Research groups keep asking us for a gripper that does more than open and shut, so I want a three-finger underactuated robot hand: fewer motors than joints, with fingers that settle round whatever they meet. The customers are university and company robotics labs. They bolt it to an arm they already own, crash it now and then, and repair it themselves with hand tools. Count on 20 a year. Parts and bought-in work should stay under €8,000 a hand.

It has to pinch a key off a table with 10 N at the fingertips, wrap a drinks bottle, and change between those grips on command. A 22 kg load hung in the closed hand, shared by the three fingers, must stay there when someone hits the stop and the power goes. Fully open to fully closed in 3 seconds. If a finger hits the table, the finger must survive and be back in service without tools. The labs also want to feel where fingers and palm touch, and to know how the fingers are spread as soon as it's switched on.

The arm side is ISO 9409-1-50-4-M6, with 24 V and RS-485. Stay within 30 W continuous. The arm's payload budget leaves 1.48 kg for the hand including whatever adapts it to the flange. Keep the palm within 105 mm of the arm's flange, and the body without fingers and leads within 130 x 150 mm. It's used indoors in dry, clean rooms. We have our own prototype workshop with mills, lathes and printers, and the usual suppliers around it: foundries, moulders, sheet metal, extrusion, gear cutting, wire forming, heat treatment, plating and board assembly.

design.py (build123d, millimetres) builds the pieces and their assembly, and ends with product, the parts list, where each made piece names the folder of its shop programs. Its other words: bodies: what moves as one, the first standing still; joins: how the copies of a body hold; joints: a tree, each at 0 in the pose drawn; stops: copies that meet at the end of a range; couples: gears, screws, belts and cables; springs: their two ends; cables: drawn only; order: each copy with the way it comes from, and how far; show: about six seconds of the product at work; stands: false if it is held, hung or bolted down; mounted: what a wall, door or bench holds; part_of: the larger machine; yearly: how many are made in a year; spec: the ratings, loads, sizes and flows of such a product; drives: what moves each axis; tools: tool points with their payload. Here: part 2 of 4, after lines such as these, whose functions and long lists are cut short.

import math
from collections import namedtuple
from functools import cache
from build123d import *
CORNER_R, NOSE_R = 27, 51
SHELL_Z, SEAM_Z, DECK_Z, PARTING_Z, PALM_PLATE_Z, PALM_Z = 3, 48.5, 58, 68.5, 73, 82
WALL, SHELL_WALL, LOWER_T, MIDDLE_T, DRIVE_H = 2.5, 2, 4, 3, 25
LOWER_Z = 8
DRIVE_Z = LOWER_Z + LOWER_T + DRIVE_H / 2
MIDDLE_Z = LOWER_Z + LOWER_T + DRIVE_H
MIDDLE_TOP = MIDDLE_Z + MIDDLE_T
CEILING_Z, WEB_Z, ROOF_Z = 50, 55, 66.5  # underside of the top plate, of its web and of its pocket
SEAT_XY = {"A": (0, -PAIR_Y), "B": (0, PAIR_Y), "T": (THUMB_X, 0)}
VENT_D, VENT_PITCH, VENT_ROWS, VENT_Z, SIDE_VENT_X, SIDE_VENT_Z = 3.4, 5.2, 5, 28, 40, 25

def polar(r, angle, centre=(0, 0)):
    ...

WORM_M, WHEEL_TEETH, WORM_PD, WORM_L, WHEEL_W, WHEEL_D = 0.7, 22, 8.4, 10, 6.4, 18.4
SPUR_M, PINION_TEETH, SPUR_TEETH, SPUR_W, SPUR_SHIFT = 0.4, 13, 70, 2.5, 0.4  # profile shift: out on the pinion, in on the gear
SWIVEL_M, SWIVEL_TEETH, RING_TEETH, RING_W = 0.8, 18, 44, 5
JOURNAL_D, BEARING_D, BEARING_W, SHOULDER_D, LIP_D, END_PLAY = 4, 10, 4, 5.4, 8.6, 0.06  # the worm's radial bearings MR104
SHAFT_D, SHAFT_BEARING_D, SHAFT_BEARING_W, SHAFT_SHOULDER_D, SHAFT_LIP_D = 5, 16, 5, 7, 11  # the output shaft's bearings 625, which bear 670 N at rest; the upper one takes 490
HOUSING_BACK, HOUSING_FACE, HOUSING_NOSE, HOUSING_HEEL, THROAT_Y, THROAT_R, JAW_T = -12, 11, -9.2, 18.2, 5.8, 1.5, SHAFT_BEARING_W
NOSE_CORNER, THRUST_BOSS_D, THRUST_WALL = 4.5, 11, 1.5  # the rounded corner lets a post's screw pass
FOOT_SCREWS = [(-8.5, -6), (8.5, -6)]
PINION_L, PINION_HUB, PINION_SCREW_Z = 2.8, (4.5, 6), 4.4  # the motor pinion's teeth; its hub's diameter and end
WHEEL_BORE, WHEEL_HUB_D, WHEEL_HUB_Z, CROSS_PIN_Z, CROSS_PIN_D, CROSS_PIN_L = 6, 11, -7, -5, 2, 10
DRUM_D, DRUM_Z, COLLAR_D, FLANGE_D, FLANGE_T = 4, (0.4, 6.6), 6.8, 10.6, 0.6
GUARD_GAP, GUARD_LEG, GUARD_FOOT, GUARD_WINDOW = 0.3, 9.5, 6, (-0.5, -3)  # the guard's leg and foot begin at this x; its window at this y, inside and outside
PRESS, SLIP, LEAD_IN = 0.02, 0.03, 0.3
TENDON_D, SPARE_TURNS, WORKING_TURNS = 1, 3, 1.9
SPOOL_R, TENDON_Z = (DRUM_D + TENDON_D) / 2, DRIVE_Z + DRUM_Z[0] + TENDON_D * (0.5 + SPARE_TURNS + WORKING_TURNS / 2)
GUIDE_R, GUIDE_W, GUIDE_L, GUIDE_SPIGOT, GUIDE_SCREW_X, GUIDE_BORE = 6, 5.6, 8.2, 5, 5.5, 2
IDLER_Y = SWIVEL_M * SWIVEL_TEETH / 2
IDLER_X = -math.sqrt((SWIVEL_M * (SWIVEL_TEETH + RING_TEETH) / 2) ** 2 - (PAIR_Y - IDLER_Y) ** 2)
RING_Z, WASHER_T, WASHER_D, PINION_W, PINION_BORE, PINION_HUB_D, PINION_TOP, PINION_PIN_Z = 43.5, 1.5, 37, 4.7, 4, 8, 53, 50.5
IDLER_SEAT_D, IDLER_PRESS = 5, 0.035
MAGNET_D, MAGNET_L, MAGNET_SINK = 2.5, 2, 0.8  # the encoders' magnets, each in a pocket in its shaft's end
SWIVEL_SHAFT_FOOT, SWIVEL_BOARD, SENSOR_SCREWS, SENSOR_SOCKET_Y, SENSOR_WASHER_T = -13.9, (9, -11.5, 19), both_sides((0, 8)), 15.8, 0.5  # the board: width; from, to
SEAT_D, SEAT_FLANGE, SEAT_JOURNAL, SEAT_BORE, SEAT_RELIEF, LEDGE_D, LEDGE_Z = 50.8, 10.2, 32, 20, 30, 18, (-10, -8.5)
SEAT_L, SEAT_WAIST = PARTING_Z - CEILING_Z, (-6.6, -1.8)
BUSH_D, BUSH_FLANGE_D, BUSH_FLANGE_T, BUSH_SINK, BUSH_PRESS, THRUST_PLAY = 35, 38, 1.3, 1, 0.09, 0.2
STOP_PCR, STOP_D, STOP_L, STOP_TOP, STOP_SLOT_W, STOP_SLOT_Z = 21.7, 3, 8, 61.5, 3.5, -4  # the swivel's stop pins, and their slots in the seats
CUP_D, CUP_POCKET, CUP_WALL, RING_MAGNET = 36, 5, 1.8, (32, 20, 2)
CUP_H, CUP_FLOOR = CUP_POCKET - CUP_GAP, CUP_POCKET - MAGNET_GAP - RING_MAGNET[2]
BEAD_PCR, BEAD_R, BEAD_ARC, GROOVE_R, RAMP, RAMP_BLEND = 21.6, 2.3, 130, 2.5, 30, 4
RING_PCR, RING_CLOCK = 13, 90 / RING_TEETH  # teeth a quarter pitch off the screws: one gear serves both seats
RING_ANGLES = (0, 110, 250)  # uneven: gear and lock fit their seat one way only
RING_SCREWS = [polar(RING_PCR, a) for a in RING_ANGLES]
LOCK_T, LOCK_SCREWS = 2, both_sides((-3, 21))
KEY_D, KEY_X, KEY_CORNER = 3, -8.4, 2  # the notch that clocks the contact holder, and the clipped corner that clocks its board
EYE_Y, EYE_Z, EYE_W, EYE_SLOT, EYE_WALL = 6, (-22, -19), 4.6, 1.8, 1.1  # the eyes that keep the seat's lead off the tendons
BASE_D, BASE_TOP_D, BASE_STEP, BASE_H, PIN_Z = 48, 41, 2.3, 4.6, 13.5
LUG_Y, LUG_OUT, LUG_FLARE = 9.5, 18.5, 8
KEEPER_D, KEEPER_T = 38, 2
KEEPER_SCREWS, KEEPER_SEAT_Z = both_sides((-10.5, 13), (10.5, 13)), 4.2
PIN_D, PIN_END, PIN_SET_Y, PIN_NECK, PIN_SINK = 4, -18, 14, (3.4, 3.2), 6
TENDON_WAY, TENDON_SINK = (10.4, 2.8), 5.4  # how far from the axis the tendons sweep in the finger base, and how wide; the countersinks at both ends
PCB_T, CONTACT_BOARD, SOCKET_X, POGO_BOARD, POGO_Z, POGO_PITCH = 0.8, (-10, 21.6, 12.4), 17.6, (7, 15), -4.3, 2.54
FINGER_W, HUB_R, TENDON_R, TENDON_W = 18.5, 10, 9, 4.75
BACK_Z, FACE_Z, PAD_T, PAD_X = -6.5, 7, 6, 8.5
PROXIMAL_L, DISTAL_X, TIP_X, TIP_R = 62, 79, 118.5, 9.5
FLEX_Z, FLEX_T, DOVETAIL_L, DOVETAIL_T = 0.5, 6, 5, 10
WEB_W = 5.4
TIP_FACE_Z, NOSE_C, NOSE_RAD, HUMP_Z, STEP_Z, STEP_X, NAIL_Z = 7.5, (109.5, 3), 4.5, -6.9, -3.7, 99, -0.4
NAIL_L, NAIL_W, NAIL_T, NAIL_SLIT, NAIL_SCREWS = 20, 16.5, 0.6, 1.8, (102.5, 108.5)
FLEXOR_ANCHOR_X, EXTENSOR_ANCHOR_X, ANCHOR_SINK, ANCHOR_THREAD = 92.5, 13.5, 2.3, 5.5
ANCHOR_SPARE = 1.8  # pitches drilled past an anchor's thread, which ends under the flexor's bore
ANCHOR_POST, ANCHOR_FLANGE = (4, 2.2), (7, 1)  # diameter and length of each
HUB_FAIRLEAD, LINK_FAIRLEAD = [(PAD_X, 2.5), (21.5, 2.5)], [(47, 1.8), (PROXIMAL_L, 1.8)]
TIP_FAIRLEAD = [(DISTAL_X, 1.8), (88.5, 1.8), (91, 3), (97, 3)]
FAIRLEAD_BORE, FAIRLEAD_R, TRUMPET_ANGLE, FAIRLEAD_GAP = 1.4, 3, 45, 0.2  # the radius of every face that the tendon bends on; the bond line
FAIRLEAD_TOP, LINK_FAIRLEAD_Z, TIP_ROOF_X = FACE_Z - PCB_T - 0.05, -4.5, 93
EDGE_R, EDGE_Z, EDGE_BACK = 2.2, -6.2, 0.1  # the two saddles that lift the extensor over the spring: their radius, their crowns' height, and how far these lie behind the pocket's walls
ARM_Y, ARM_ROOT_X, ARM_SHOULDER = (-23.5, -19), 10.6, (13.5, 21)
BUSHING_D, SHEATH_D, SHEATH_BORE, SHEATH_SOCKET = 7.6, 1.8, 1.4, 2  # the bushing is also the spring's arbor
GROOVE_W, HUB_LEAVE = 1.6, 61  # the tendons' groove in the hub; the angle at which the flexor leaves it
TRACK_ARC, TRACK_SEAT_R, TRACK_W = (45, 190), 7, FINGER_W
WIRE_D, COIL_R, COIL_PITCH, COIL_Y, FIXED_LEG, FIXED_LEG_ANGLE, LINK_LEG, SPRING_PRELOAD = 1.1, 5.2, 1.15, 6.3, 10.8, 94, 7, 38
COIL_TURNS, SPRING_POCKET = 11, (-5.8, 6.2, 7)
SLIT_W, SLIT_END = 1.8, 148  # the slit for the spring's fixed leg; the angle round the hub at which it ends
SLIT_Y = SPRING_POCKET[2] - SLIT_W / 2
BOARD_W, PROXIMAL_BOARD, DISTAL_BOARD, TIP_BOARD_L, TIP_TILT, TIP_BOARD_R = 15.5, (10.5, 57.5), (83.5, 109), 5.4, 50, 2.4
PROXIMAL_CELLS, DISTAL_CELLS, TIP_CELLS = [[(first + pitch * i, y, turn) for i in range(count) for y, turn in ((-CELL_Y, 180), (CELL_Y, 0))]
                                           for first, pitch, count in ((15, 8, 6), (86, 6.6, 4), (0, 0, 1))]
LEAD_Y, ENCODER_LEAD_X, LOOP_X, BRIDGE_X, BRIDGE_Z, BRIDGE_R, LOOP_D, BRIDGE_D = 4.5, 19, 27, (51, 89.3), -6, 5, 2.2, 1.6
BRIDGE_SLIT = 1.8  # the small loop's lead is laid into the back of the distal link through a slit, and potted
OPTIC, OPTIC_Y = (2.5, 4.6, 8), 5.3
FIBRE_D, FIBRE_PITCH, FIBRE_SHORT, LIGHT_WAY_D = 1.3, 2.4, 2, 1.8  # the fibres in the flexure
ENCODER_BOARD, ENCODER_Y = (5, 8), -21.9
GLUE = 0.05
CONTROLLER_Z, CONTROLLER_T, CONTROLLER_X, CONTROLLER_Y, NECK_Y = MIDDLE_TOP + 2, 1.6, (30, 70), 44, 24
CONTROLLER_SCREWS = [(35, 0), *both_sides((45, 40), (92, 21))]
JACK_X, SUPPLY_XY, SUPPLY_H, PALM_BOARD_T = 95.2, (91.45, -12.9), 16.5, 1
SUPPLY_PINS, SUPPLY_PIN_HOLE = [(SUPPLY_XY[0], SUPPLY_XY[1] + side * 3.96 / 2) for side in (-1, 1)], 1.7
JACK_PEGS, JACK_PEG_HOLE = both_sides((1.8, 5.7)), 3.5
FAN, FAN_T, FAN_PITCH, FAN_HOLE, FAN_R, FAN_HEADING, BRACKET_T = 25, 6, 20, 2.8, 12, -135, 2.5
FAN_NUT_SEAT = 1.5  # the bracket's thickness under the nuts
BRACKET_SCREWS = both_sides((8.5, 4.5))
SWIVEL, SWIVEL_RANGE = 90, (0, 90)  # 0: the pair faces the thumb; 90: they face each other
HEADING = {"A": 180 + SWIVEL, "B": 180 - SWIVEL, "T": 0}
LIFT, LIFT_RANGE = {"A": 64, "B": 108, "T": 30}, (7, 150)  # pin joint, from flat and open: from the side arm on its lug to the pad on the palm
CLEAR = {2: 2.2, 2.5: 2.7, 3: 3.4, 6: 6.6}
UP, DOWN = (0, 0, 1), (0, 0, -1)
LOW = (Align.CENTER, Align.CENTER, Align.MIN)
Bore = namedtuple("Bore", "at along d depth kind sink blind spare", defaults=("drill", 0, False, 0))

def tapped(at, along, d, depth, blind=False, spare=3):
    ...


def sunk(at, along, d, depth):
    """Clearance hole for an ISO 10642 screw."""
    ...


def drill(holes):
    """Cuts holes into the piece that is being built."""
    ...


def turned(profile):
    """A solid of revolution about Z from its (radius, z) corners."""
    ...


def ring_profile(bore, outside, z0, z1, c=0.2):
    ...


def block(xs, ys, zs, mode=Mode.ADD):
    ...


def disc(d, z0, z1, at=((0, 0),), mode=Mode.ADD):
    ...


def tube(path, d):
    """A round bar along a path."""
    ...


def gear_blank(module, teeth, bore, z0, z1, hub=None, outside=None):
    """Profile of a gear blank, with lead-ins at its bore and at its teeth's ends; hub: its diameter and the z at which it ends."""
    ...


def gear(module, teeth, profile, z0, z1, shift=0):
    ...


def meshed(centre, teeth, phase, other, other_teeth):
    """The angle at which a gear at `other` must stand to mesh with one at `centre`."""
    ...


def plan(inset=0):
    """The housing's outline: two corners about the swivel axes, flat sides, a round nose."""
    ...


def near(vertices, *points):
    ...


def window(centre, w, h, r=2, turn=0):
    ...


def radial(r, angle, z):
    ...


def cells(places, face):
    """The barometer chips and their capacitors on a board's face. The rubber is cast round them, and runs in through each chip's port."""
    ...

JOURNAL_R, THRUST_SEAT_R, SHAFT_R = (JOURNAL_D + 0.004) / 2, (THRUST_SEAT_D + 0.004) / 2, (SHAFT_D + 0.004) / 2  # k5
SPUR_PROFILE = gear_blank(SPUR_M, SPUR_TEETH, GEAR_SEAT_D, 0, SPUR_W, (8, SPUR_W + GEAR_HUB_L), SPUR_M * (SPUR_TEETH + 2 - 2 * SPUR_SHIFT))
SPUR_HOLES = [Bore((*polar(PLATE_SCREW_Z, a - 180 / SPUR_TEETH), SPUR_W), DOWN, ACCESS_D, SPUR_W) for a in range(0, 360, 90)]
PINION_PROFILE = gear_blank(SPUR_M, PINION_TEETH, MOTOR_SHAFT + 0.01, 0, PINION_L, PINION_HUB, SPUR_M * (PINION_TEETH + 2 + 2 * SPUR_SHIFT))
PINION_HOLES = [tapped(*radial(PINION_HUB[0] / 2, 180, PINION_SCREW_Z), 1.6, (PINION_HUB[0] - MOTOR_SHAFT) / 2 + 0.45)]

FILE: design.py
def make_spur_gear():
    """With the plate's screws drawn through its holes, gear, plate and worm come out as one; the holes also take a puller."""
    with BuildPart() as p:
        add(gear(SPUR_M, SPUR_TEETH, SPUR_PROFILE, 0, SPUR_W, -SPUR_SHIFT))
        drill(SPUR_HOLES)
    return p.part


def make_motor_pinion():
    with BuildPart() as p:
        add(gear(SPUR_M, PINION_TEETH, PINION_PROFILE, 0, PINION_L, SPUR_SHIFT))
        drill(PINION_HOLES)
    return p.part


SHAFT_SPAN, SHAFT_SEAT_R, SPOOL_FOOT = DRIVE_H / 2 - SHAFT_BEARING_W - END_PLAY, (WHEEL_BORE - PRESS) / 2, 0.2 - DRIVE_H / 2


def shaft_foot(end):
    """An output shaft's profile, from its lower end to the top of the wheel's collar."""
    return [(0, end), (SHAFT_R - LEAD_IN, end), (SHAFT_R, end + LEAD_IN), (SHAFT_R, -SHAFT_SPAN), (SHAFT_SEAT_R - 0.1, -SHAFT_SPAN), (SHAFT_SEAT_R, LEAD_IN - SHAFT_SPAN),
            (SHAFT_SEAT_R, 0), (COLLAR_D / 2, 0), (COLLAR_D / 2, DRUM_Z[0])]


SPOOL_PROFILE = [*shaft_foot(SPOOL_FOOT), (DRUM_D / 2, DRUM_Z[0]), (DRUM_D / 2, DRUM_Z[1]), (FLANGE_D / 2, DRUM_Z[1]), (FLANGE_D / 2, DRUM_Z[1] + FLANGE_T),
                 (SHAFT_SHOULDER_D / 2, DRUM_Z[1] + FLANGE_T), (SHAFT_SHOULDER_D / 2, SHAFT_SPAN), (SHAFT_R, SHAFT_SPAN), (SHAFT_R, -SPOOL_FOOT - LEAD_IN), (SHAFT_R - LEAD_IN, -SPOOL_FOOT), (0, -SPOOL_FOOT)]
SPOOL_HOLES = [Bore(*radial(WHEEL_BORE / 2, -90, CROSS_PIN_Z), CROSS_PIN_D + 0.1, WHEEL_BORE, "ream")]  # the pin is tight in the wheel; this hole has room to warp in hardening


def make_spool():
    """The drum is solid and hardened, and takes 5.2 turns in one layer: 3 spare and 1.9 of stroke. The tendon's knot lies in the wheel."""
    with BuildPart() as p:
        add(turned(SPOOL_PROFILE))
        fillet([e for e in p.edges().filter_by(GeomType.CIRCLE) if abs(e.radius - DRUM_D / 2) < 0.01], TENDON_D / 2)
        drill(SPOOL_HOLES)
    return p.part


def make_spool_guard():
    """Stands in the housing's throat, astride the wheel, on the tips of the two lower screws. It closes round the spool's flange, so that slack turns stay on the drum."""
    top, over_wheel, (inside, outside) = DRIVE_H / 2 - JAW_T - 0.1, WHEEL_W / 2 + GUARD_GAP, GUARD_WINDOW
    with BuildPart() as p:
        block((-HOUSING_FACE, HOUSING_FACE), (HOUSING_NOSE, THROAT_Y - 0.1), (-top, top))
        fillet(p.edges().filter_by(Axis.X).group_by(Axis.Y)[-1], THROAT_R + 0.2)
        fillet(p.edges().filter_by(Axis.Z).group_by(Axis.Y)[0], NOSE_CORNER - 0.5)
        block((-GUARD_LEG, GUARD_LEG), (HOUSING_NOSE, THROAT_Y), (-over_wheel, over_wheel), Mode.SUBTRACT)
        block((-GUARD_FOOT, GUARD_FOOT), (HOUSING_NOSE, THROAT_Y), (-top, 0), Mode.SUBTRACT)
        disc(FLANGE_D + 2 * GUARD_GAP, 0, top, mode=Mode.SUBTRACT)
        with BuildSketch(Plane.XY.offset(over_wheel - TENDON_D)):  # the tendon leaves by one side, the other serves the drives that lie turned over
            half = [(FLANGE_D / 2, inside), (HOUSING_FACE, outside), (HOUSING_FACE, THROAT_Y)]
            Polygon(*half, *[(-x, y) for x, y in half[::-1]], align=None)
        extrude(amount=top, mode=Mode.SUBTRACT)
        disc(CLEAR[2.5], -top, -over_wheel, FOOT_SCREWS, Mode.SUBTRACT)
        disc(CLEAR[3], top - 1, top, FOOT_SCREWS, Mode.SUBTRACT)  # clear of the upper screws' tips
    return p.part


RING_PHASE = {key: HEADING[key] + RING_CLOCK for key in "AB"}
IDLER_PHASE = meshed(SEAT_XY["A"], RING_TEETH, RING_PHASE["A"], (IDLER_X, -IDLER_Y), SWIVEL_TEETH)
PINION_PHASE = meshed(SEAT_XY["B"], RING_TEETH, RING_PHASE["B"], (IDLER_X, IDLER_Y), SWIVEL_TEETH)
SWIVEL_SHAFT_END, SWIVEL_SEAT_R = PINION_TOP - DRIVE_Z, (PINION_BORE - PRESS) / 2
SWIVEL_SHAFT_PROFILE = [*shaft_foot(SWIVEL_SHAFT_FOOT)[:-1], (COLLAR_D / 2, SHAFT_SPAN), (SHAFT_R, SHAFT_SPAN), (SHAFT_R, DRIVE_H / 2), (SWIVEL_SEAT_R, DRIVE_H / 2 + 1),
                        (SWIVEL_SEAT_R, SWIVEL_SHAFT_END - 0.3), (SWIVEL_SEAT_R - 0.3, SWIVEL_SHAFT_END), (0, SWIVEL_SHAFT_END)]
SWIVEL_SHAFT_HOLES = [Bore(*radial(WHEEL_BORE / 2, 90 - PINION_PHASE, CROSS_PIN_Z), CROSS_PIN_D, WHEEL_BORE, "ream"),
                      Bore(*radial(PINION_BORE / 2, 0, PINION_PIN_Z - DRIVE_Z), CROSS_PIN_D - PRESS, PINION_BORE, "ream")]


def make_swivel_shaft():
    """It turns 220 degrees over the swivel's range, so the encoder under its magnet knows the swivel without homing."""
    with BuildPart() as p:
        add(turned(SWIVEL_SHAFT_PROFILE))
        disc(MAGNET_D + GLUE, SWIVEL_SHAFT_FOOT, SWIVEL_SHAFT_FOOT + MAGNET_SINK, mode=Mode.SUBTRACT)
        drill(SWIVEL_SHAFT_HOLES)
    return p.part


SWIVEL_PINION_PROFILE = gear_blank(SWIVEL_M, SWIVEL_TEETH, PINION_BORE, 0, PINION_W, (PINION_HUB_D, PINION_TOP - RING_Z))
SWIVEL_PINION_HOLES = [Bore(*radial(PINION_HUB_D / 2, 0, PINION_PIN_Z - RING_Z), CROSS_PIN_D, PINION_HUB_D, "ream")]
IDLER_PROFILE = gear_blank(SWIVEL_M, SWIVEL_TEETH, PINION_BORE, 0, PINION_W)
CLIP_Z, CLIP_GROOVE, CLIP_W, CLIP_T = RING_Z + PINION_W + 0.1 - MIDDLE_Z, 3.2, 0.7, 0.6  # E-clip DIN 6799 3.2
IDLER_PIN_PROFILE = [(0, 0.1), (IDLER_SEAT_D / 2 - 0.2, 0.1), ((IDLER_SEAT_D + IDLER_PRESS) / 2, 0.4), ((IDLER_SEAT_D + IDLER_PRESS) / 2, MIDDLE_T), (4.5, MIDDLE_T), (4.5, RING_Z - MIDDLE_Z),
                     (PINION_BORE / 2 - PRESS, RING_Z - MIDDLE_Z), (PINION_BORE / 2 - PRESS, CLIP_Z), (CLIP_GROOVE / 2, CLIP_Z), (CLIP_GROOVE / 2, CLIP_Z + CLIP_W),
                     (PINION_BORE / 2 - PRESS, CLIP_Z + CLIP_W), (PINION_BORE / 2 - PRESS, CLIP_Z + 1.7), (PINION_BORE / 2 - 0.3, CLIP_Z + 2), (0, CLIP_Z + 2)]


def make_swivel_pinion():
    with BuildPart() as p:
        add(gear(SWIVEL_M, SWIVEL_TEETH, SWIVEL_PINION_PROFILE, 0, PINION_W))
        drill(SWIVEL_PINION_HOLES)
    return p.part


def make_idler():
    return gear(SWIVEL_M, SWIVEL_TEETH, IDLER_PROFILE, 0, PINION_W)


def make_idler_pin():
    return turned(IDLER_PIN_PROFILE)


GUIDE_H, GUIDE_TOP = MIDDLE_Z - TENDON_Z - TENDON_D / 2, MIDDLE_T - 0.2
SADDLE_X, SADDLE_Z = GUIDE_BORE / 2 + GUIDE_R, GUIDE_R - GUIDE_H  # the centre of the round face, which runs into the bore
GUIDE_HOLES = [Bore((0, 0, GUIDE_TOP), DOWN, GUIDE_BORE, GUIDE_TOP - SADDLE_Z, "drill", 3.6), tapped((GUIDE_SCREW_X, 0, 0), DOWN, 2.5, 3.7, True)]


def make_tendon_guide():
    """Hangs under the middle plate, and turns a tendon from its spool up toward the seat."""
    with BuildPart() as p:
        with BuildSketch(Plane.XZ):
            with BuildLine():
                Polyline((GUIDE_BORE / 2, SADDLE_Z), (-GUIDE_W / 2, SADDLE_Z), (-GUIDE_W / 2, 0), (GUIDE_L, 0), (GUIDE_L, -GUIDE_H), (SADDLE_X, -GUIDE_H))
                RadiusArc((SADDLE_X, -GUIDE_H), (GUIDE_BORE / 2, SADDLE_Z), GUIDE_R)
            make_face()
        extrude(amount=GUIDE_W / 2, both=True)
        fillet(p.edges().filter_by(Axis.Z).group_by(Axis.X)[0], 2)
        disc(GUIDE_SPIGOT, 0, GUIDE_TOP)
        drill(GUIDE_HOLES)
    return p.part


# ================================================================ seat
SEAT_PROFILE = [(SEAT_BORE / 2 + 0.3, -SEAT_L), (SEAT_JOURNAL / 2 - 0.5, -SEAT_L), (SEAT_JOURNAL / 2 - SLIP, 0.5 - SEAT_L), (SEAT_JOURNAL / 2 - SLIP, -SEAT_FLANGE),
                (SEAT_D / 2 - 0.8, -SEAT_FLANGE), (SEAT_D / 2, 0.8 - SEAT_FLANGE), (SEAT_D / 2, SEAT_WAIST[0]), (SEAT_D / 2 - 0.6, SEAT_WAIST[0] + 1.6),
                (SEAT_D / 2 - 0.6, SEAT_WAIST[1] - 1.6), (SEAT_D / 2, SEAT_WAIST[1]), (SEAT_D / 2, -0.4),
                (SEAT_D / 2 - 0.4, 0), (CUP_D / 2 + 0.3, 0), (CUP_D / 2, -0.3), (CUP_D / 2, -CUP_POCKET), (SEAT_RELIEF / 2, -CUP_POCKET), (SEAT_RELIEF / 2, LEDGE_Z[1] + 0.5), (SEAT_RELIEF / 2 - 0.5, LEDGE_Z[1]),
                (LEDGE_D / 2, LEDGE_Z[1]),
                (LEDGE_D / 2, LEDGE_Z[0]), (SEAT_BORE / 2, LEDGE_Z[0]), (SEAT_BORE / 2, 0.3 - SEAT_L)]
SEAT_HOLES = [tapped((x, y, -SEAT_L), UP, 2.5, SEAT_L + LEDGE_Z[1]) for x, y in RING_SCREWS]


@cache
def bead_path():
    """A part ring on the side to which the finger opens. It rises at both ends in ramps, up which a twisted finger climbs out of its seat."""
    with BuildLine() as way:
        CenterArc((0, 0), BEAD_PCR, -BEAD_ARC / 2, BEAD_ARC)
        for side in (-1, 1):
            end, onward = Vector(*polar(BEAD_PCR, side * BEAD_ARC / 2)), Vector(*polar(1, side * (BEAD_ARC / 2 + 90)))
            run, rise = polar(1, RAMP)
            blend = TangentArc(end, end + onward * RAMP_BLEND * rise + Vector(UP) * RAMP_BLEND * (1 - run), tangent=onward)
            Line(blend @ 1, blend @ 1 + (onward * run + Vector(UP) * rise) * 2 * GROOVE_R)
    return way.wire()


GROOVE_LIFT = GROOVE_R - BEAD_R - 0.05  # the ball mill's centre runs this far above the face


def make_seat():
    """The stop pin runs in a slot in the flange's underside, whose ends are the swivel's stops."""
    arc = SWIVEL_RANGE[1] - SWIVEL_RANGE[0] - math.degrees((STOP_SLOT_W - STOP_D - 0.1) / STOP_PCR)
    with BuildPart() as p:
        add(turned(SEAT_PROFILE))
        with BuildSketch(Plane.XY.offset(STOP_SLOT_Z)):
            SlotArc(Edge.make_three_point_arc(*[polar(STOP_PCR, 180 + side * arc / 2) for side in (-1, 0, 1)]), STOP_SLOT_W)
        extrude(amount=-SEAT_FLANGE, mode=Mode.SUBTRACT)
        add(Pos(0, 0, GROOVE_LIFT) * tube(bead_path(), 2 * GROOVE_R), mode=Mode.SUBTRACT)
        disc(KEY_D, *LEDGE_Z, [(KEY_X, 0)], Mode.SUBTRACT)
        drill(SEAT_HOLES)
    return p.part


BUSH_L = DECK_Z - BUSH_SINK - CEILING_Z - 0.3
BUSH_BORE, BUSH_R = SEAT_JOURNAL + BUSH_PRESS + SLIP, (BUSH_D + BUSH_PRESS) / 2  # the bore closes by as much as the bush is pressed
BUSH_PROFILE = [(BUSH_BORE / 2, -BUSH_L), (BUSH_D / 2 - 0.3, -BUSH_L), (BUSH_R, 0.6 - BUSH_L), (BUSH_R, 0), (BUSH_FLANGE_D / 2, 0), (BUSH_FLANGE_D / 2, BUSH_FLANGE_T),
                (BUSH_BORE / 2 + 0.4, BUSH_FLANGE_T), (BUSH_BORE / 2, BUSH_FLANGE_T - 0.4)]
CUP_PROFILE = [(SEAT_BORE / 2, 0), (CUP_D / 2 - 0.5, 0), (CUP_D / 2 - SLIP, 0.5), (CUP_D / 2 - SLIP, CUP_H), (CUP_D / 2 - CUP_WALL, CUP_H), (CUP_D / 2 - CUP_WALL, CUP_FLOOR), (SEAT_BORE / 2, CUP_FLOOR)]


def make_seat_bush():
    return turned(BUSH_PROFILE)


def make_magnet_cup():
    return turned(CUP_PROFILE)


RING_TIP, RING_PILOT, RING_COLLAR = SWIVEL_M * (RING_TEETH / 2 + 1), SEAT_BORE / 2 - SLIP, RING_W + WASHER_T  # the screws draw the collar onto the seat; the washer lies loose round it
RING_PROFILE = [(LEDGE_D / 2, 0), (RING_TIP - 2 * LEAD_IN, 0), (RING_TIP, 2 * LEAD_IN), (RING_TIP, RING_W), (SEAT_JOURNAL / 2, RING_W), (SEAT_JOURNAL / 2, RING_COLLAR), (RING_PILOT, RING_COLLAR),
                (RING_PILOT, RING_COLLAR + 2.8), (RING_PILOT - 0.2, RING_COLLAR + 3), (LEDGE_D / 2, RING_COLLAR + 3)]
RING_HOLES = [sunk((*polar(RING_PCR, a - RING_CLOCK), 0), UP, 2.5, RING_COLLAR) for a in RING_ANGLES]


def make_seat_gear():
    with BuildPart() as p:
        add(gear(SWIVEL_M, RING_TEETH, RING_PROFILE, 0, RING_W))
        drill(RING_HOLES)
    return p.part


@cache
def thrust_washer_outline():
    with BuildSketch() as s:
        Circle(WASHER_D / 2)
        Circle(SEAT_JOURNAL / 2 + 0.2, mode=Mode.SUBTRACT)
    return s.sketch


def make_thrust_washer():
    with BuildPart() as p:
        extrude(thrust_washer_outline(), WASHER_T)
    return p.part


LOCK_HOLES = [sunk((x, y, 0), UP, 2.5, LOCK_T) for x, y in RING_SCREWS + LOCK_SCREWS]


@cache
def seat_lock_outline():
    with BuildSketch() as s:
        Circle(17.5)
        with Locations((LOCK_SCREWS[1][0], 0)):
            SlotCenterToCenter(2 * LOCK_SCREWS[1][1], 10, rotation=90)
        Circle(LEDGE_D / 2, mode=Mode.SUBTRACT)
    return s.sketch


def make_seat_lock():
    """Takes the place of the gear under the thumb's seat, and fixes it to the top plate."""
    with BuildPart() as p:
        extrude(seat_lock_outline(), LOCK_T)
        drill(LOCK_HOLES)
    return p.part


HUB_TANGENT = 13  # the tendon leaves the hub this many degrees below the pin, on its way to the swivel axis


def tendon_x(z):
    """How far the tendon runs from the seat's axis at height z."""
    x, top = polar(TENDON_R, -HUB_TANGENT, (0, PIN_Z))
    return x * (z + PARTING_Z - MIDDLE_TOP) / (top + PARTING_Z - MIDDLE_TOP)


def pogo_outline(play=0):
    w, h = POGO_BOARD[0] / 2 + play, POGO_BOARD[1] / 2 + play
    with BuildSketch() as s:
        Polygon((-w, -h), (w, -h), (w, h - KEY_CORNER), (w - KEY_CORNER, h), (-w, h), align=None)
        if not play:
            fillet(s.vertices(), 1)
    return s.sketch


def make_contact_holder():
    """Carries the spring contacts, and lets flexor and extensor run past them untouched. The lead is slipped into the eye on the controller's side."""
    w, inner, outer = EYE_W / 2 + EYE_WALL, EYE_Y - EYE_SLOT / 2, EYE_Y + EYE_SLOT / 2
    with BuildPart() as p:
        add(turned([(0, LEDGE_Z[1]), (SEAT_BORE / 2 - 0.6, LEDGE_Z[1]), (SEAT_BORE / 2 - 0.1, LEDGE_Z[1] + 0.5), (SEAT_BORE / 2 - 0.1, -0.3), (0, -0.3)]))
        disc(KEY_D - 0.3, LEDGE_Z[0], LEDGE_Z[1] + 0.5, [(KEY_X, 0)])
        extrude(Pos(0, 0, POGO_Z) * pogo_outline(0.1), -POGO_Z, mode=Mode.SUBTRACT)
        block((-2.6, 2.6), (-4.5, 4.5), (LEDGE_Z[1], POGO_Z), Mode.SUBTRACT)
        block((-tendon_x(0) - 1.2, SEAT_BORE), (-2.5, 2.5), (LEDGE_Z[0], 0), Mode.SUBTRACT)
        for side in (-1, 1):
            block((-w, w), (side * (inner - EYE_WALL), side * (outer + EYE_WALL)), EYE_Z)
            block((-w, w), (side * inner, side * (outer + EYE_WALL)), (EYE_Z[1], LEDGE_Z[1]))
            block((-EYE_W / 2, EYE_W / 2), (side * inner, side * outer), (EYE_Z[0], LEDGE_Z[1]), Mode.SUBTRACT)
            block((-0.6, 0.6), (0, side * EYE_Y), EYE_Z, Mode.SUBTRACT)
    return p.part


def make_pogo_board():
    with BuildPart() as p:
        extrude(pogo_outline(), PCB_T)
    return p.part

# ================================================================ finger base
BASE_HOLES = [*[Bore((x, y, PIN_Z + HUB_R), DOWN, 4.4, PIN_Z + HUB_R - KEEPER_SEAT_Z, "flat") for x, y in KEEPER_SCREWS],
              *[Bore((x, y, KEEPER_SEAT_Z), DOWN, CLEAR[2], KEEPER_SEAT_Z - KEEPER_T) for x, y in KEEPER_SCREWS]]
TENDON_MOUTHS = [Bore((side * (TENDON_WAY[0] - 1.1), 0, BASE_H), DOWN, TENDON_WAY[1] + 0.5, BASE_H - KEEPER_T - PCB_T, "mouth", TENDON_SINK) for side in (-1, 1)]
BASE_PIN_HOLES = [Bore((0, BASE_TOP_D / 2, PIN_Z), (0, -1, 0), PIN_D, BASE_TOP_D, "ream", PIN_SINK), tapped((0, PIN_SET_Y, PIN_Z + HUB_R), DOWN, 3, HUB_R - 1)]


def make_finger_base():
    r, top = BASE_D / 2, BASE_TOP_D / 2
    with BuildPart() as lugs:
        with BuildSketch(Plane.XZ):
            with BuildLine():
                flare = BASE_H + LUG_FLARE
                ThreePointArc((HUB_R, PIN_Z), (0, PIN_Z + HUB_R), (-HUB_R, PIN_Z))
                for side in (-1, 1):
                    Line((side * HUB_R, PIN_Z), (side * HUB_R, flare))
                    RadiusArc((side * HUB_R, flare), (side * (HUB_R + LUG_FLARE), BASE_H), -side * LUG_FLARE)
                Line((-HUB_R - LUG_FLARE, BASE_H), (HUB_R + LUG_FLARE, BASE_H))
            make_face()
        extrude(amount=r, both=True)
        block((-r, r), (-LUG_Y, LUG_Y), (0, 2 * PIN_Z), Mode.SUBTRACT)
        block((-r, r), (-r, -LUG_OUT), (0, 2 * PIN_Z), Mode.SUBTRACT)
        with BuildSketch(Plane.XZ) as crown:
            Polygon((0, 0), (top, 0), (top, PIN_Z + HUB_R + 0.5), (0, PIN_Z + HUB_R + 0.5), align=None)
            fillet(near(crown.vertices(), (top, 2 * PIN_Z)), 5)
        revolve(axis=Axis.Z, mode=Mode.INTERSECT)
    with BuildPart() as p:
        add(turned([(0, 0), (r, 0), (r, 1.3), (r - 1, BASE_STEP), (r - 1.8, BASE_STEP), (top, BASE_H), (0, BASE_H)]))
        add(lugs.part)
        add(split(tube(bead_path(), 2 * BEAD_R), Plane.XY, Keep.BOTTOM, Mode.PRIVATE))
        disc(KEEPER_D + 0.1, 0, KEEPER_T, mode=Mode.SUBTRACT)
        x0, x1, width = CONTACT_BOARD
        with BuildSketch(Plane.XY.offset(KEEPER_T)):  # the contact board's slot
            with Locations(((x0 + SOCKET_X) / 2 - 0.4, 0)):
                RectangleRounded(SOCKET_X - x0, width + 0.4, 1.6)
        extrude(amount=PCB_T + GLUE, mode=Mode.SUBTRACT)
        with BuildSketch(Plane.XY.offset(KEEPER_T)):  # windows for the socket, the hub and the tendons
            with Locations((SOCKET_X + 3.2, 0)):
                RectangleRounded(17, width + 0.4, 1.6)
            RectangleRounded(13, 2 * LUG_Y, 1.6)
            SlotOverall(2 * TENDON_WAY[0] + 1.2, TENDON_WAY[1] + 0.6)
        extrude(amount=BASE_H, mode=Mode.SUBTRACT)
        drill(BASE_HOLES + TENDON_MOUTHS + BASE_PIN_HOLES)
    return p.part


KEEPER_HOLES = [tapped((x, y, KEEPER_T), DOWN, 2, KEEPER_T) for x, y in KEEPER_SCREWS]


@cache
def keeper_outline():
    with BuildSketch() as s:
        Circle(KEEPER_D / 2 - 0.1)
        Circle(SEAT_BORE / 2, mode=Mode.SUBTRACT)
    return s.sketch


def make_keeper():
    with BuildPart() as p:
        extrude(keeper_outline(), KEEPER_T)
        drill(KEEPER_HOLES)
    return p.part


def make_contact_board():
    x0, x1, width = CONTACT_BOARD
    with BuildPart() as p:
        with BuildSketch():
            with Locations(((x0 + x1) / 2, 0)):
                RectangleRounded(x1 - x0, width, 1.5)
            passing, (reach, across) = tendon_x(KEEPER_T + PCB_T / 2), TENDON_WAY
            with Locations((-passing, 0)):  # flexor
                Circle(across / 2, mode=Mode.SUBTRACT)
            SlotCenterPoint(((passing + reach - across / 2) / 2, 0), (passing, 0), across, mode=Mode.SUBTRACT)  # extensor
        extrude(amount=PCB_T)
    return p.part


def spring_wrap(lift):
    """Degrees of wire in the return spring's coil, as fitted."""
    return COIL_TURNS * 360 + lift - 90 - FIXED_LEG_ANGLE


def spring_path(lift):
    """In the finger base's frame, about the pin: fixed leg, coil, and the leg that bears in the link."""
    start = Vector(*polar(COIL_R, FIXED_LEG_ANGLE - 90), 0)
    coil = Rot(0, 0, FIXED_LEG_ANGLE - 90) * Edge.make_helix(COIL_PITCH, COIL_PITCH * spring_wrap(lift) / 360, COIL_R)
    first, last = [Vector(*polar(1, FIXED_LEG_ANGLE + turn), 0) for turn in (0, spring_wrap(lift))]
    legs = [Edge.make_line(start - first * FIXED_LEG, start), Edge.make_line(coil @ 1, coil @ 1 + last * LINK_LEG)]
    return [Plane.XZ.offset(-COIL_Y) * edge for edge in (legs[0], coil, legs[1])]


def make_return_spring(lift):
    """Music wire, EN 10270-1 DH. 42 mN m/rad, wound up 38 degrees at the open stop; its fixed leg bears on the wall of the base's window. One spring for all fingers, drawn as it stands in each."""
    edges = spring_path(lift)
    turns = [edges[1].trim(k / 2 / COIL_TURNS, (k + 1) / 2 / COIL_TURNS) for k in range(2 * COIL_TURNS)]
    with BuildPart() as p:
        with BuildSketch(Plane(edges[0] @ 0, z_dir=edges[0] % 0)):
            Circle(WIRE_D / 2)
        sweep(path=Wire([edges[0], *turns, edges[2]]), transition=Transition.TRANSFORMED)
    return p.part


def make_return_spring_a():
    return make_return_spring(LIFT["A"])


def make_return_spring_b():
    return make_return_spring(LIFT["B"])


def make_thumb_spring():
    return make_return_spring(LIFT["T"])


BUSHING_PROFILE = ring_profile(PIN_D + SLIP, BUSHING_D, -FINGER_W / 2 - 0.15, FINGER_W / 2 + 0.15, 0.25)
PIN_R, PIN_HEAD, PIN_CONE = PIN_D / 2 - 0.005, BASE_TOP_D / 2 - 0.2, (BASE_TOP_D - PIN_SINK + PIN_D) / 2
NECK_ENDS = (PIN_SET_Y - PIN_NECK[1] / 2, PIN_SET_Y + PIN_NECK[1] / 2)
PIN_PROFILE = [(0, PIN_END), (PIN_R - 0.4, PIN_END), (PIN_R, PIN_END + 1), (PIN_R, NECK_ENDS[0]), (PIN_NECK[0] / 2, NECK_ENDS[0]), (PIN_NECK[0] / 2, NECK_ENDS[1]), (PIN_R, NECK_ENDS[1]),
               (PIN_R, PIN_CONE), (PIN_R + PIN_HEAD - PIN_CONE - 0.2, PIN_HEAD - 0.2), (PIN_R + PIN_HEAD - PIN_CONE - 0.2, PIN_HEAD), (0, PIN_HEAD)]
PIN_HOLES = [tapped((0, 0, PIN_HEAD), DOWN, 2, 3, True)]


def make_bushing():
    return turned(BUSHING_PROFILE)


def make_pivot_pin():
    """A slip fit. Its sunk head stops it and sets the encoder's gap."""
    with BuildPart() as p:
        add(turned(PIN_PROFILE))
        disc(MAGNET_D + GLUE, PIN_END, PIN_END + MAGNET_SINK, mode=Mode.SUBTRACT)
        drill(PIN_HOLES)
    return p.part


# ================================================================ finger
ACROSS = Plane.XZ  # a finger's side view; its normal runs across the finger
HALF_W = FINGER_W / 2
TIP_PLANE = Plane((NOSE_C[0], 0, NOSE_C[1])).location * Rot(0, TIP_TILT, 0) * Pos(0, 0, TIP_BOARD_R)
EXTENSOR_ANCHOR, FLEXOR_ANCHOR = (EXTENSOR_ANCHOR_X, 0, BACK_Z + ANCHOR_SINK), (FLEXOR_ANCHOR_X, 0, STEP_Z)
ENCODER_WAY = [(7, -20.4, 0), (11.5, -19.6, 0), (14.3, -15, 0.5), (17, -8.5, 2), (ENCODER_LEAD_X, -LEAD_Y, 5.2)]


def dovetail(x, way):
    """The flexure's end in a link whose face lies at x, forked round the link's web."""
    end = x + way * DOVETAIL_L
    with BuildPart() as p:
        with BuildSketch(ACROSS):
            Polygon(*[(x, FLEX_Z - FLEX_T / 2), (end, FLEX_Z - DOVETAIL_T / 2), (end, FLEX_Z + DOVETAIL_T / 2), (x, FLEX_Z + FLEX_T / 2)][::way], align=None)
        extrude(amount=HALF_W, both=True)
        block((x, end), (-WEB_W / 2, WEB_W / 2), (-DOVETAIL_T, DOVETAIL_T), Mode.SUBTRACT)
    return p.part


def link_cavities(face_z, board, end_x, way, lead_x, lead_y):
    """What is embedded in either link: board and its chips, flexure, optical modules, and the lead over the flexure."""
    cut, floor, half = Mode.SUBTRACT, face_z - PCB_T, BOARD_W / 2 + 0.1
    block((board[0] - 0.1, board[1] + 0.1), (-half, half), (floor, face_z + 1), cut)
    wall = end_x + way * DOVETAIL_L
    add(dovetail(end_x, way), mode=cut)
    for side in (-1, 1):
        block((wall + way * 2, board[way > 0] - way * (0 if way > 0 else 6)), (side * 1.5, side * (half - 0.4)), (floor - 1.9, floor), cut)
        block((wall, wall + way * (OPTIC[0] + 0.1)), (side * (OPTIC_Y - OPTIC[1] / 2 - 0.1), side * (OPTIC_Y + OPTIC[1] / 2 + 0.1)), (floor - OPTIC[2], floor), cut)
    with BuildLine() as lead:
        FilletPolyline((lead_x, lead_y, floor), (lead_x, lead_y, BRIDGE_Z), (end_x - way, lead_y, BRIDGE_Z), radius=BRIDGE_R)
    add(tube(lead.wire(), BRIDGE_D + 0.7), mode=cut)


TRUMPET_L = FAIRLEAD_R * math.sin(math.radians(TRUMPET_ANGLE))
SADDLE_TOP, SADDLE_END = TENDON_W - FAIRLEAD_BORE / 2, TIP_FAIRLEAD[-1][0]
SHEATH_X = (HUB_FAIRLEAD[-1][0] - SHEATH_SOCKET, LINK_FAIRLEAD[0][0] + SHEATH_SOCKET)
anchor_thread = lambda spot: tapped(spot, UP, 2.5, ANCHOR_THREAD, True, ANCHOR_SPARE)
tendon_bore = lambda x, way, depth, d=FAIRLEAD_BORE, kind="drill": Bore((x, 0, TENDON_W), (way, 0, 0), d, depth, kind)
HUB_FAIRLEAD_HOLES = [tendon_bore(PAD_X, 1, SHEATH_X[0] - PAD_X), tendon_bore(HUB_FAIRLEAD[-1][0], -1, SHEATH_SOCKET, SHEATH_D + 2 * GLUE, "flat"), anchor_thread(EXTENSOR_ANCHOR)]
LINK_FAIRLEAD_HOLES = [tendon_bore(PROXIMAL_L, -1, PROXIMAL_L - SHEATH_X[1]), tendon_bore(LINK_FAIRLEAD[0][0], 1, SHEATH_SOCKET, SHEATH_D + 2 * GLUE, "flat")]
TIP_FAIRLEAD_HOLES = [tendon_bore(DISTAL_X, 1, TIP_ROOF_X - DISTAL_X), anchor_thread(FLEXOR_ANCHOR)]


def fairlead_plan(corners, play=0):
    with BuildSketch() as s:
        Polygon(*[(x, -y) for x, y in corners], *corners[::-1], align=None)
        if play:
            offset(amount=play, kind=Kind.INTERSECTION, mode=Mode.REPLACE)
    return s.sketch


def fairlead(corners, foot, face_z, board_end, holes):
    """Hard-anodised and bonded into its slot. The first hole is the tendon's; it opens in a trumpet, over which a crest rises beside the board's end."""
    mouth, r = Plane(holes[0].at, z_dir=holes[0].along), FAIRLEAD_BORE / 2
    with BuildPart() as trumpet:
        with BuildSketch(Plane.XZ):
            with BuildLine():
                rim = polar(FAIRLEAD_R, 180 + TRUMPET_ANGLE, (r + FAIRLEAD_R, TRUMPET_L))
                Polyline(rim, (0, 0), (0, TRUMPET_L), (r, TRUMPET_L))
                TangentArc((r, TRUMPET_L), rim, tangent=(0, -1))
            make_face()
        revolve(axis=Axis.Z)
    with BuildPart() as p:
        extrude(Pos(0, 0, foot) * fairlead_plan(corners), FAIRLEAD_TOP - foot)
        block((mouth.origin.X, board_end - 0.3 * mouth.z_dir.X), (-corners[0][1], corners[0][1]), (FAIRLEAD_TOP, face_z - GLUE))
        add(mouth * trumpet.part, mode=Mode.SUBTRACT)
        drill(holes)
    return p.part


def make_hub_fairlead():
    """Turns the flexor from the hub into the link, and carries the extensor's anchor."""
    return fairlead(HUB_FAIRLEAD, EXTENSOR_ANCHOR[2], FACE_Z, PROXIMAL_BOARD[0], HUB_FAIRLEAD_HOLES)


def make_link_fairlead():
    return fairlead(LINK_FAIRLEAD, LINK_FAIRLEAD_Z, FACE_Z, PROXIMAL_BOARD[1], LINK_FAIRLEAD_HOLES)


def make_tip_fairlead():
    """The flexor runs through it, round its saddle and back to the anchor on its underside, so that its whole pull stays in metal."""
    with BuildPart() as p:
        add(fairlead(TIP_FAIRLEAD, STEP_Z, TIP_FACE_Z, DISTAL_BOARD[0], TIP_FAIRLEAD_HOLES))
        block((TIP_ROOF_X, SADDLE_END), (-HALF_W, HALF_W), (SADDLE_TOP, TIP_FACE_Z), Mode.SUBTRACT)
        fillet(p.edges().filter_by(Axis.Y).group_by(Axis.X)[-1], FAIRLEAD_R)
    return p.part


def hub_sector(r0, r1, a0, a1):
    with BuildSketch() as s:
        Polygon((0, 0), *[polar(3 * r1, a0 + (a1 - a0) * k / 4) for k in range(5)], align=None)
        Circle(r1, mode=Mode.INTERSECT)
        Circle(r0, mode=Mode.SUBTRACT)
    return s.sketch


def track_blank(play=0):
    """Along the hub's axis it spans the spring's pocket; beside the spring's slit it ends sooner."""
    (a0, a1), turn = TRACK_ARC, math.degrees(play / HUB_R)
    with BuildPart() as p:
        for end, y in ((a1, SLIT_Y - SLIT_W / 2), (SLIT_END, TRACK_W / 2)):
            with BuildSketch(ACROSS.offset(TRACK_W / 2 + play)):
                add(hub_sector(TRACK_SEAT_R, HUB_R + play, a0 - turn, end + turn))
            extrude(amount=-TRACK_W / 2 - y - 2 * play)
    return p.part


def tendon_groove():
    with BuildPart() as p:
        with BuildSketch(ACROSS):
            add(hub_sector(TENDON_R - TENDON_D / 2, HUB_R + 1.2, 10, 332))
        extrude(amount=GROOVE_W / 2, both=True)
    return p.part


def make_hub_track():
    """Bridges the spring's pocket, and presses the flexor's load straight onto both cheeks of the hub. It is bonded flush with the hub's sides."""
    with BuildPart() as p:
        add(track_blank())
        add(tendon_groove(), mode=Mode.SUBTRACT)
    return p.part


def spring_pocket():
    """Vaulted, with no notch under the track."""
    x0, x1, half = SPRING_POCKET
    with BuildPart() as p:
        with BuildSketch(ACROSS):
            with Locations(((x0 + x1) / 2, x1 - HUB_R)):
                SlotOverall(2 * HUB_R, x1 - x0, rotation=90)
        extrude(amount=half, both=True)
        fillet(p.faces().filter_by(Axis.Y).edges(), 0.6)
    return p.part


def spring_slit():
    """No more than the fixed leg sweeps, and round at its end. It opens into the pocket, whose far wall keeps the spring wound until the finger is pinned."""
    far = 2 * HUB_R
    with BuildPart() as p:
        with BuildSketch(ACROSS.offset(-SLIT_Y)):
            Polygon((0, 0), polar(far, SLIT_END), (-far, -far), (0, -far), align=None)
        extrude(amount=SLIT_W / 2, both=True)
        fillet(p.faces().filter_by(Axis.Y).edges(), SLIT_W / 2 - 0.1)
    return p.part


@cache
def proximal_blank():
    with BuildPart() as p:
        with BuildSketch(Plane.XY.offset(BACK_Z)) as top_view:
            Polygon((0, HALF_W), (0, -HALF_W), (ARM_ROOT_X, -HALF_W), (ARM_ROOT_X, ARM_Y[1]), (BACK_Z, ARM_Y[1]), (BACK_Z, ARM_Y[0]), (ARM_SHOULDER[0], ARM_Y[0]),
                    (ARM_SHOULDER[1], -HALF_W), (PROXIMAL_L, -HALF_W), (PROXIMAL_L, HALF_W), align=None)
            fillet(near(top_view.vertices(), (ARM_SHOULDER[0], ARM_Y[0]), (ARM_SHOULDER[1], -HALF_W)), 3)
        extrude(amount=FACE_Z - BACK_Z)
        fillet(p.edges().filter_by(Axis.Y).group_by(Axis.X)[0], -BACK_Z)
        outer = lambda e: e.center().Y < ARM_Y[0] + 0.01 or e.center().X > ARM_ROOT_X + 1
        fillet([e for e in p.edges() if outer(e) and e.bounding_box().max.Z < BACK_Z + 0.01], 2)
        block((ARM_ROOT_X, PROXIMAL_L), (-HALF_W, HALF_W), (FLEX_Z, FACE_Z))  # the blend runs round the side arm, and ends at the pad's square seat
        with Locations(ACROSS):
            add(turned(ring_profile(BUSHING_D, 2 * HUB_R, -HALF_W, HALF_W, LEAD_IN)))
    return p.part


def make_proximal_link():
    cut = Mode.SUBTRACT
    with BuildPart() as p:
        add(proximal_blank())
        with Locations(ACROSS):
            Cylinder((BUSHING_D + GLUE) / 2, FINGER_W, mode=cut)
        add(tendon_groove(), mode=cut)
        with BuildSketch(ACROSS):  # the groove's floor rises to a saddle on each side of the spring's pocket, which the extensor crosses clear of the coil
            with Locations(*[(x, EDGE_Z + EDGE_R) for x in (SPRING_POCKET[0] - EDGE_BACK, SPRING_POCKET[1] + EDGE_BACK)]):
                Circle(EDGE_R)
        extrude(amount=GROOVE_W / 2, both=True)
        for room in (spring_pocket(), spring_slit(), track_blank(FAIRLEAD_GAP)):
            add(room, mode=cut)
        link_cavities(FACE_Z, PROXIMAL_BOARD, PROXIMAL_L, -1, BRIDGE_X[0], LEAD_Y)
        for corners, foot in ((HUB_FAIRLEAD, EXTENSOR_ANCHOR[2]), (LINK_FAIRLEAD, LINK_FAIRLEAD_Z)):
            extrude(Pos(0, 0, foot) * fairlead_plan(corners, FAIRLEAD_GAP), 2 * HUB_R, mode=cut)
        block(SHEATH_X, (-1.5, 1.5), (TENDON_W - SHEATH_D / 2 - 0.3, FACE_Z), cut)  # the sheath is laid in from above
        disc(ANCHOR_FLANGE[0] + 0.4, BACK_Z, EXTENSOR_ANCHOR[2], [(EXTENSOR_ANCHOR_X, 0)], cut)
        block((TENDON_R - 1.5, EXTENSOR_ANCHOR_X), (-1.2, 1.2), (-HUB_R, EXTENSOR_ANCHOR[2]), cut)  # the extensor's way from the hub, with room for its knot
        disc(LOOP_D + 0.5, BACK_Z, FACE_Z, [(LOOP_X, LEAD_Y)], cut)
        extrude(Plane.XZ.offset(-ENCODER_Y) * encoder_outline(0.1), ENCODER_Y - ARM_Y[1], mode=cut)
        add(tube(Edge.make_spline([Vector(*xyz) for xyz in ENCODER_WAY]), 1.9), mode=cut)
    return p.part


NOSE_END = (NOSE_C[0] + math.sqrt(NOSE_RAD ** 2 - (NOSE_C[1] - NAIL_Z) ** 2), NAIL_Z)


def nose_edges():
    """The distal link's face and round nose, as its pad lies on them."""
    x, z = NOSE_C
    Line((DISTAL_X, TIP_FACE_Z), (x, TIP_FACE_Z))
    ThreePointArc((x, TIP_FACE_Z), (x + NOSE_RAD, z), NOSE_END)


@cache
def distal_blank():
    with BuildPart() as p:
        with BuildSketch(ACROSS) as side:
            with BuildLine():
                nose_edges()
                Polyline(NOSE_END, (STEP_X, NAIL_Z), (STEP_X, STEP_Z), (89.3, STEP_Z), (88.3, HUMP_Z), (DISTAL_X, HUMP_Z), (DISTAL_X, TIP_FACE_Z))
            make_face()
            fillet(near(side.vertices(), (88.3, HUMP_Z), (DISTAL_X, HUMP_Z)), 2.5)
            fillet(near(side.vertices(), (STEP_X, STEP_Z)), 0.8)
        extrude(amount=HALF_W, both=True)
    return p.part


def make_distal_link():
    """While the board is potted in, a waxed wire keeps the flexor's way round the saddle open."""
    room, half = TENDON_D + 0.3, TIP_FAIRLEAD[-1][1] + FAIRLEAD_GAP
    with BuildPart() as way:
        block((FLEXOR_ANCHOR_X, SADDLE_END + room), (-half, half), (STEP_Z - room, TIP_FACE_Z))
        fillet(way.edges().filter_by(Axis.Y).group_by(Axis.X)[-1].sort_by(Axis.Z)[0], FAIRLEAD_R + room)
    with BuildPart() as p:
        add(distal_blank())
        link_cavities(TIP_FACE_Z, DISTAL_BOARD, DISTAL_X, 1, BRIDGE_X[1], -LEAD_Y)
        with BuildSketch(ACROSS.offset(LEAD_Y)):  # from the middle of the lead's channel out through the back
            Polygon((DISTAL_X, BRIDGE_Z), (DISTAL_X, HUMP_Z), (BRIDGE_X[1], HUMP_Z), (BRIDGE_X[1], BRIDGE_Z + BRIDGE_R), (BRIDGE_X[1] - BRIDGE_R, BRIDGE_Z + BRIDGE_R),
                    (BRIDGE_X[1] - BRIDGE_R, BRIDGE_Z), align=None)
            with Locations((BRIDGE_X[1] - BRIDGE_R, BRIDGE_Z + BRIDGE_R)):
                Circle(BRIDGE_R, mode=Mode.SUBTRACT)
        extrude(amount=BRIDGE_SLIT / 2, both=True, mode=Mode.SUBTRACT)
        extrude(Pos(0, 0, STEP_Z) * fairlead_plan(TIP_FAIRLEAD[:-1] + [(TIP_ROOF_X, TIP_FAIRLEAD[-1][1])], FAIRLEAD_GAP), 2 * HUB_R, mode=Mode.SUBTRACT)
        add(way.part, mode=Mode.SUBTRACT)
        disc(3.5 + GLUE, NAIL_Z, NAIL_Z + 4.4, [(x, 0) for x in NAIL_SCREWS], Mode.SUBTRACT)
        with Locations(TIP_PLANE):
            Box(TIP_BOARD_L + 2.6, BOARD_W + 0.2, 4, align=LOW, mode=Mode.SUBTRACT)
        for side in (-1, 1):  # the tip board's lead
            block((DISTAL_BOARD[1] - 1, DISTAL_BOARD[1] + 2.4), (side * 2.4, side * 7), (3.8, TIP_FACE_Z), Mode.SUBTRACT)
    return p.part


FIBRES = [(side * (OPTIC_Y + way * FIBRE_PITCH / 2), lit - way * DOVETAIL_L, far - way * FIBRE_SHORT, far + way * DOVETAIL_L)
          for side in (-1, 1) for way, lit, far in ((1, PROXIMAL_L, DISTAL_X), (-1, DISTAL_X, PROXIMAL_L))]


def light_ways():
    """The room that the fibres and their light take."""
    with BuildPart() as p:
        for y, start, end, falls in FIBRES:
            for d, x0, x1 in ((FIBRE_D, start, end), (LIGHT_WAY_D, end, falls)):
                with Locations(((x0 + x1) / 2, y, FLEX_Z)):
                    Cylinder(d / 2, abs(x1 - x0), rotation=(0, 90, 0))
    return p.part


def make_flexure():
    """Urethane of 80 Shore A, 195 mN m/rad, straight and the same in all fingers."""
    with BuildPart() as p:
        block((PROXIMAL_L, DISTAL_X), (-HALF_W, HALF_W), (FLEX_Z - FLEX_T / 2, FLEX_Z + FLEX_T / 2))
        add([dovetail(PROXIMAL_L, -1), dovetail(DISTAL_X, 1)])
        add(light_ways(), mode=Mode.SUBTRACT)
    return p.part


POST_R, RIM_R, RIM_TOP = ANCHOR_POST[0] / 2, ANCHOR_FLANGE[0] / 2, ANCHOR_POST[1] + ANCHOR_FLANGE[1]
ANCHOR_PROFILE = [(CLEAR[2.5] / 2, 0), (POST_R, 0), (POST_R, ANCHOR_POST[1]), (RIM_R - 0.35, ANCHOR_POST[1]), (RIM_R - 0.1, ANCHOR_POST[1] + 0.1), (RIM_R, ANCHOR_POST[1] + 0.35),
                  (RIM_R, RIM_TOP - LEAD_IN), (RIM_R - LEAD_IN, RIM_TOP), (CLEAR[2.5] / 2, RIM_TOP)]


def make_anchor_washer():
    """The screw draws its post tight on the fairlead."""
    return turned(ANCHOR_PROFILE)


def make_proximal_pad():
    """All pads are urethane of 25 Shore A, cast onto their fitted boards under vacuum, so that it fills each chip down to its diaphragm."""
    with BuildPart() as p:
        block((PAD_X, PROXIMAL_L), (-HALF_W, HALF_W), (FACE_Z, FACE_Z + PAD_T))
        fillet(p.edges().filter_by(Axis.Y).group_by(Axis.Z)[-1], 3)
        add(cells(PROXIMAL_CELLS, Pos(0, 0, FACE_Z)), mode=Mode.SUBTRACT)
    return p.part


def make_distal_pad():
    """The flat pad runs into a cylindrical end, which finishes at the nail."""
    top, r = TIP_FACE_Z + PAD_T, TIP_R
    centre = (TIP_X - r, top - r)
    end = (centre[0] + math.sqrt(r ** 2 - (centre[1] - NAIL_Z) ** 2), NAIL_Z)
    with BuildPart() as p:
        with BuildSketch(ACROSS) as side:
            with BuildLine():
                nose_edges()
                Polyline((DISTAL_X, TIP_FACE_Z), (DISTAL_X, top), (centre[0], top))
                ThreePointArc((centre[0], top), (TIP_X, centre[1]), end)
                Line(end, NOSE_END)
            make_face()
            fillet(near(side.vertices(), (DISTAL_X, top)), 3)
        extrude(amount=HALF_W, both=True)
        add(cells(DISTAL_CELLS, Pos(0, 0, TIP_FACE_Z)), mode=Mode.SUBTRACT)
        with Locations(TIP_PLANE * Pos(0, 0, PCB_T)):  # the rubber reaches down onto the tip board
            Box(TIP_BOARD_L + 1.4, BOARD_W, 2, align=LOW)
        add(cells(TIP_CELLS, TIP_PLANE * Pos(0, 0, PCB_T)), mode=Mode.SUBTRACT)
    return p.part


@cache
def nail_outline():
    with BuildSketch() as s:
        with Locations((STEP_X + 0.5 + NAIL_L / 2, 0)):
            RectangleRounded(NAIL_L, NAIL_W, 1.5)
        with Locations((sum(NAIL_SCREWS) / 2 + 0.5, 0)):  # the slot sets how far the nail stands out
            SlotCenterToCenter(NAIL_SCREWS[1] - NAIL_SCREWS[0] + 1.4, CLEAR[2.5], mode=Mode.SUBTRACT)
        with Locations((STEP_X, 0)):
            Rectangle(2 * (NAIL_SCREWS[0] - STEP_X), NAIL_SLIT, mode=Mode.SUBTRACT)
    return s.sketch


def make_nail():
    with BuildPart() as p:
        extrude(nail_outline(), NAIL_T)
    return p.part


def finger_board(x0, x1):
    with BuildPart() as p:
        with BuildSketch():
            with Locations(((x0 + x1) / 2, 0)):
                RectangleRounded(x1 - x0, BOARD_W, 0.5)
        extrude(amount=PCB_T)
    return p.part


def make_proximal_board():
    return finger_board(*PROXIMAL_BOARD)


def make_distal_board():
    return finger_board(*DISTAL_BOARD)


def make_tip_board():
    return finger_board(-TIP_BOARD_L / 2, TIP_BOARD_L / 2)


def encoder_outline(play=0):
    r, end = ENCODER_BOARD[0] + play, ENCODER_BOARD[1] + play
    with BuildSketch() as s:
        with BuildLine():
            Polyline((0, -r), (end, -r), (end, r), (0, r))
            ThreePointArc((0, r), (-r, 0), (0, -r))
        make_face()
    return s.sketch


def make_encoder_board():
    with BuildPart() as p:
        extrude(encoder_outline(), PCB_T)
    return p.part


# ================================================================ electrics
def make_controller_board():
    x0, x1 = CONTROLLER_X
    with BuildPart() as p:
        with BuildSketch() as s:
            Polygon((x0, -CONTROLLER_Y), (x1, -CONTROLLER_Y), (x1, -NECK_Y), (2 * NOSE_R + x0, -NECK_Y), (2 * NOSE_R + x0, NECK_Y), (x1, NECK_Y), (x1, CONTROLLER_Y), (x0, CONTROLLER_Y), align=None)
            add(plan(WALL + 0.8), mode=Mode.INTERSECT)
            fillet(s.vertices(), 1.5)
            window((x1 + 8, 0), 16, 19, 3)  # the thumb's tendons and lead
            with Locations(*CONTROLLER_SCREWS):
                Circle(CLEAR[2.5] / 2, mode=Mode.SUBTRACT)
            with Locations(*[(JACK_X + x, y) for x, y in JACK_PEGS]):
                Circle(JACK_PEG_HOLE / 2, mode=Mode.SUBTRACT)
            with Locations(*SUPPLY_PINS):
                Circle(SUPPLY_PIN_HOLE / 2, mode=Mode.SUBTRACT)
        extrude(amount=CONTROLLER_T)
    return p.part


def make_swivel_board():
    width, y0, y1 = SWIVEL_BOARD
    with BuildPart() as p:
        with BuildSketch():
            with Locations((0, (y0 + y1) / 2)):
                RectangleRounded(width, y1 - y0, 1.5)
            with Locations(*SENSOR_SCREWS):
                Circle(CLEAR[2.5] / 2, mode=Mode.SUBTRACT)
        extrude(amount=PCB_T)
    return p.part


FAN_SCREWS = [(side * FAN_PITCH / 2, FAN_PITCH / 2) for side in (-1, 1)]
FAN_PLANE = Plane((FAN_R, 0, VENT_Z - LOWER_Z - LOWER_T), x_dir=(0, 1, 0), z_dir=(1, 0, 0))


def make_fan_bracket():
    """The fan lies against its inner face. Two screws pass through both, into nuts that lie in the notched corners and can't turn."""
    wall = FAN_PLANE.offset(FAN_T)
    with BuildPart() as p:
        block((FAN_R + FAN_T, FAN_R + FAN_T + BRACKET_T), (-FAN / 2, FAN / 2), (0, FAN_PLANE.origin.Z + FAN / 2))
        with BuildSketch():
            with Locations(((FAN_R + FAN_T + BRACKET_T + 4) / 2, 0)):
                RectangleRounded(FAN_R + FAN_T + BRACKET_T - 4, 19, 2)
        extrude(amount=BRACKET_T)
        with BuildSketch(wall):
            Circle(FAN / 2 - 1.5)
            with Locations(*FAN_SCREWS):
                Circle(CLEAR[2.5] / 2)
        extrude(amount=BRACKET_T, mode=Mode.SUBTRACT)
        with BuildSketch(wall.offset(FAN_NUT_SEAT)):
            with Locations(*[(x + math.copysign(0.8, x), y + 0.5) for x, y in FAN_SCREWS]):
                Rectangle(6, 6)
        extrude(amount=BRACKET_T, mode=Mode.SUBTRACT)
        disc(2.9, 0, BRACKET_T, BRACKET_SCREWS, Mode.SUBTRACT)
    return p.part


# ================================================================ bought parts
def headed(profile, key, top, depth):
    with BuildPart() as p:
        add(turned(profile))
        with BuildSketch(Plane.XY.offset(top)):
            RegularPolygon(key / 2, 6, major_radius=False)
        extrude(amount=-depth, mode=Mode.SUBTRACT)
    return p.part


def shank(d, length):
    return [(0, -length), (0.38 * d, -length), (d / 2, 0.12 * d - length)]


def cap_screw(d, length):
    r = {2: 1.9, 2.5: 2.25, 3: 2.75, 6: 5}[d]
    return headed([*shank(d, length), (d / 2, 0), (r, 0), (r, 0.9 * d), (r - 0.08 * d, d), (0, d)], {2: 1.5, 2.5: 2, 3: 2.5, 6: 5}[d], d, 0.55 * d)
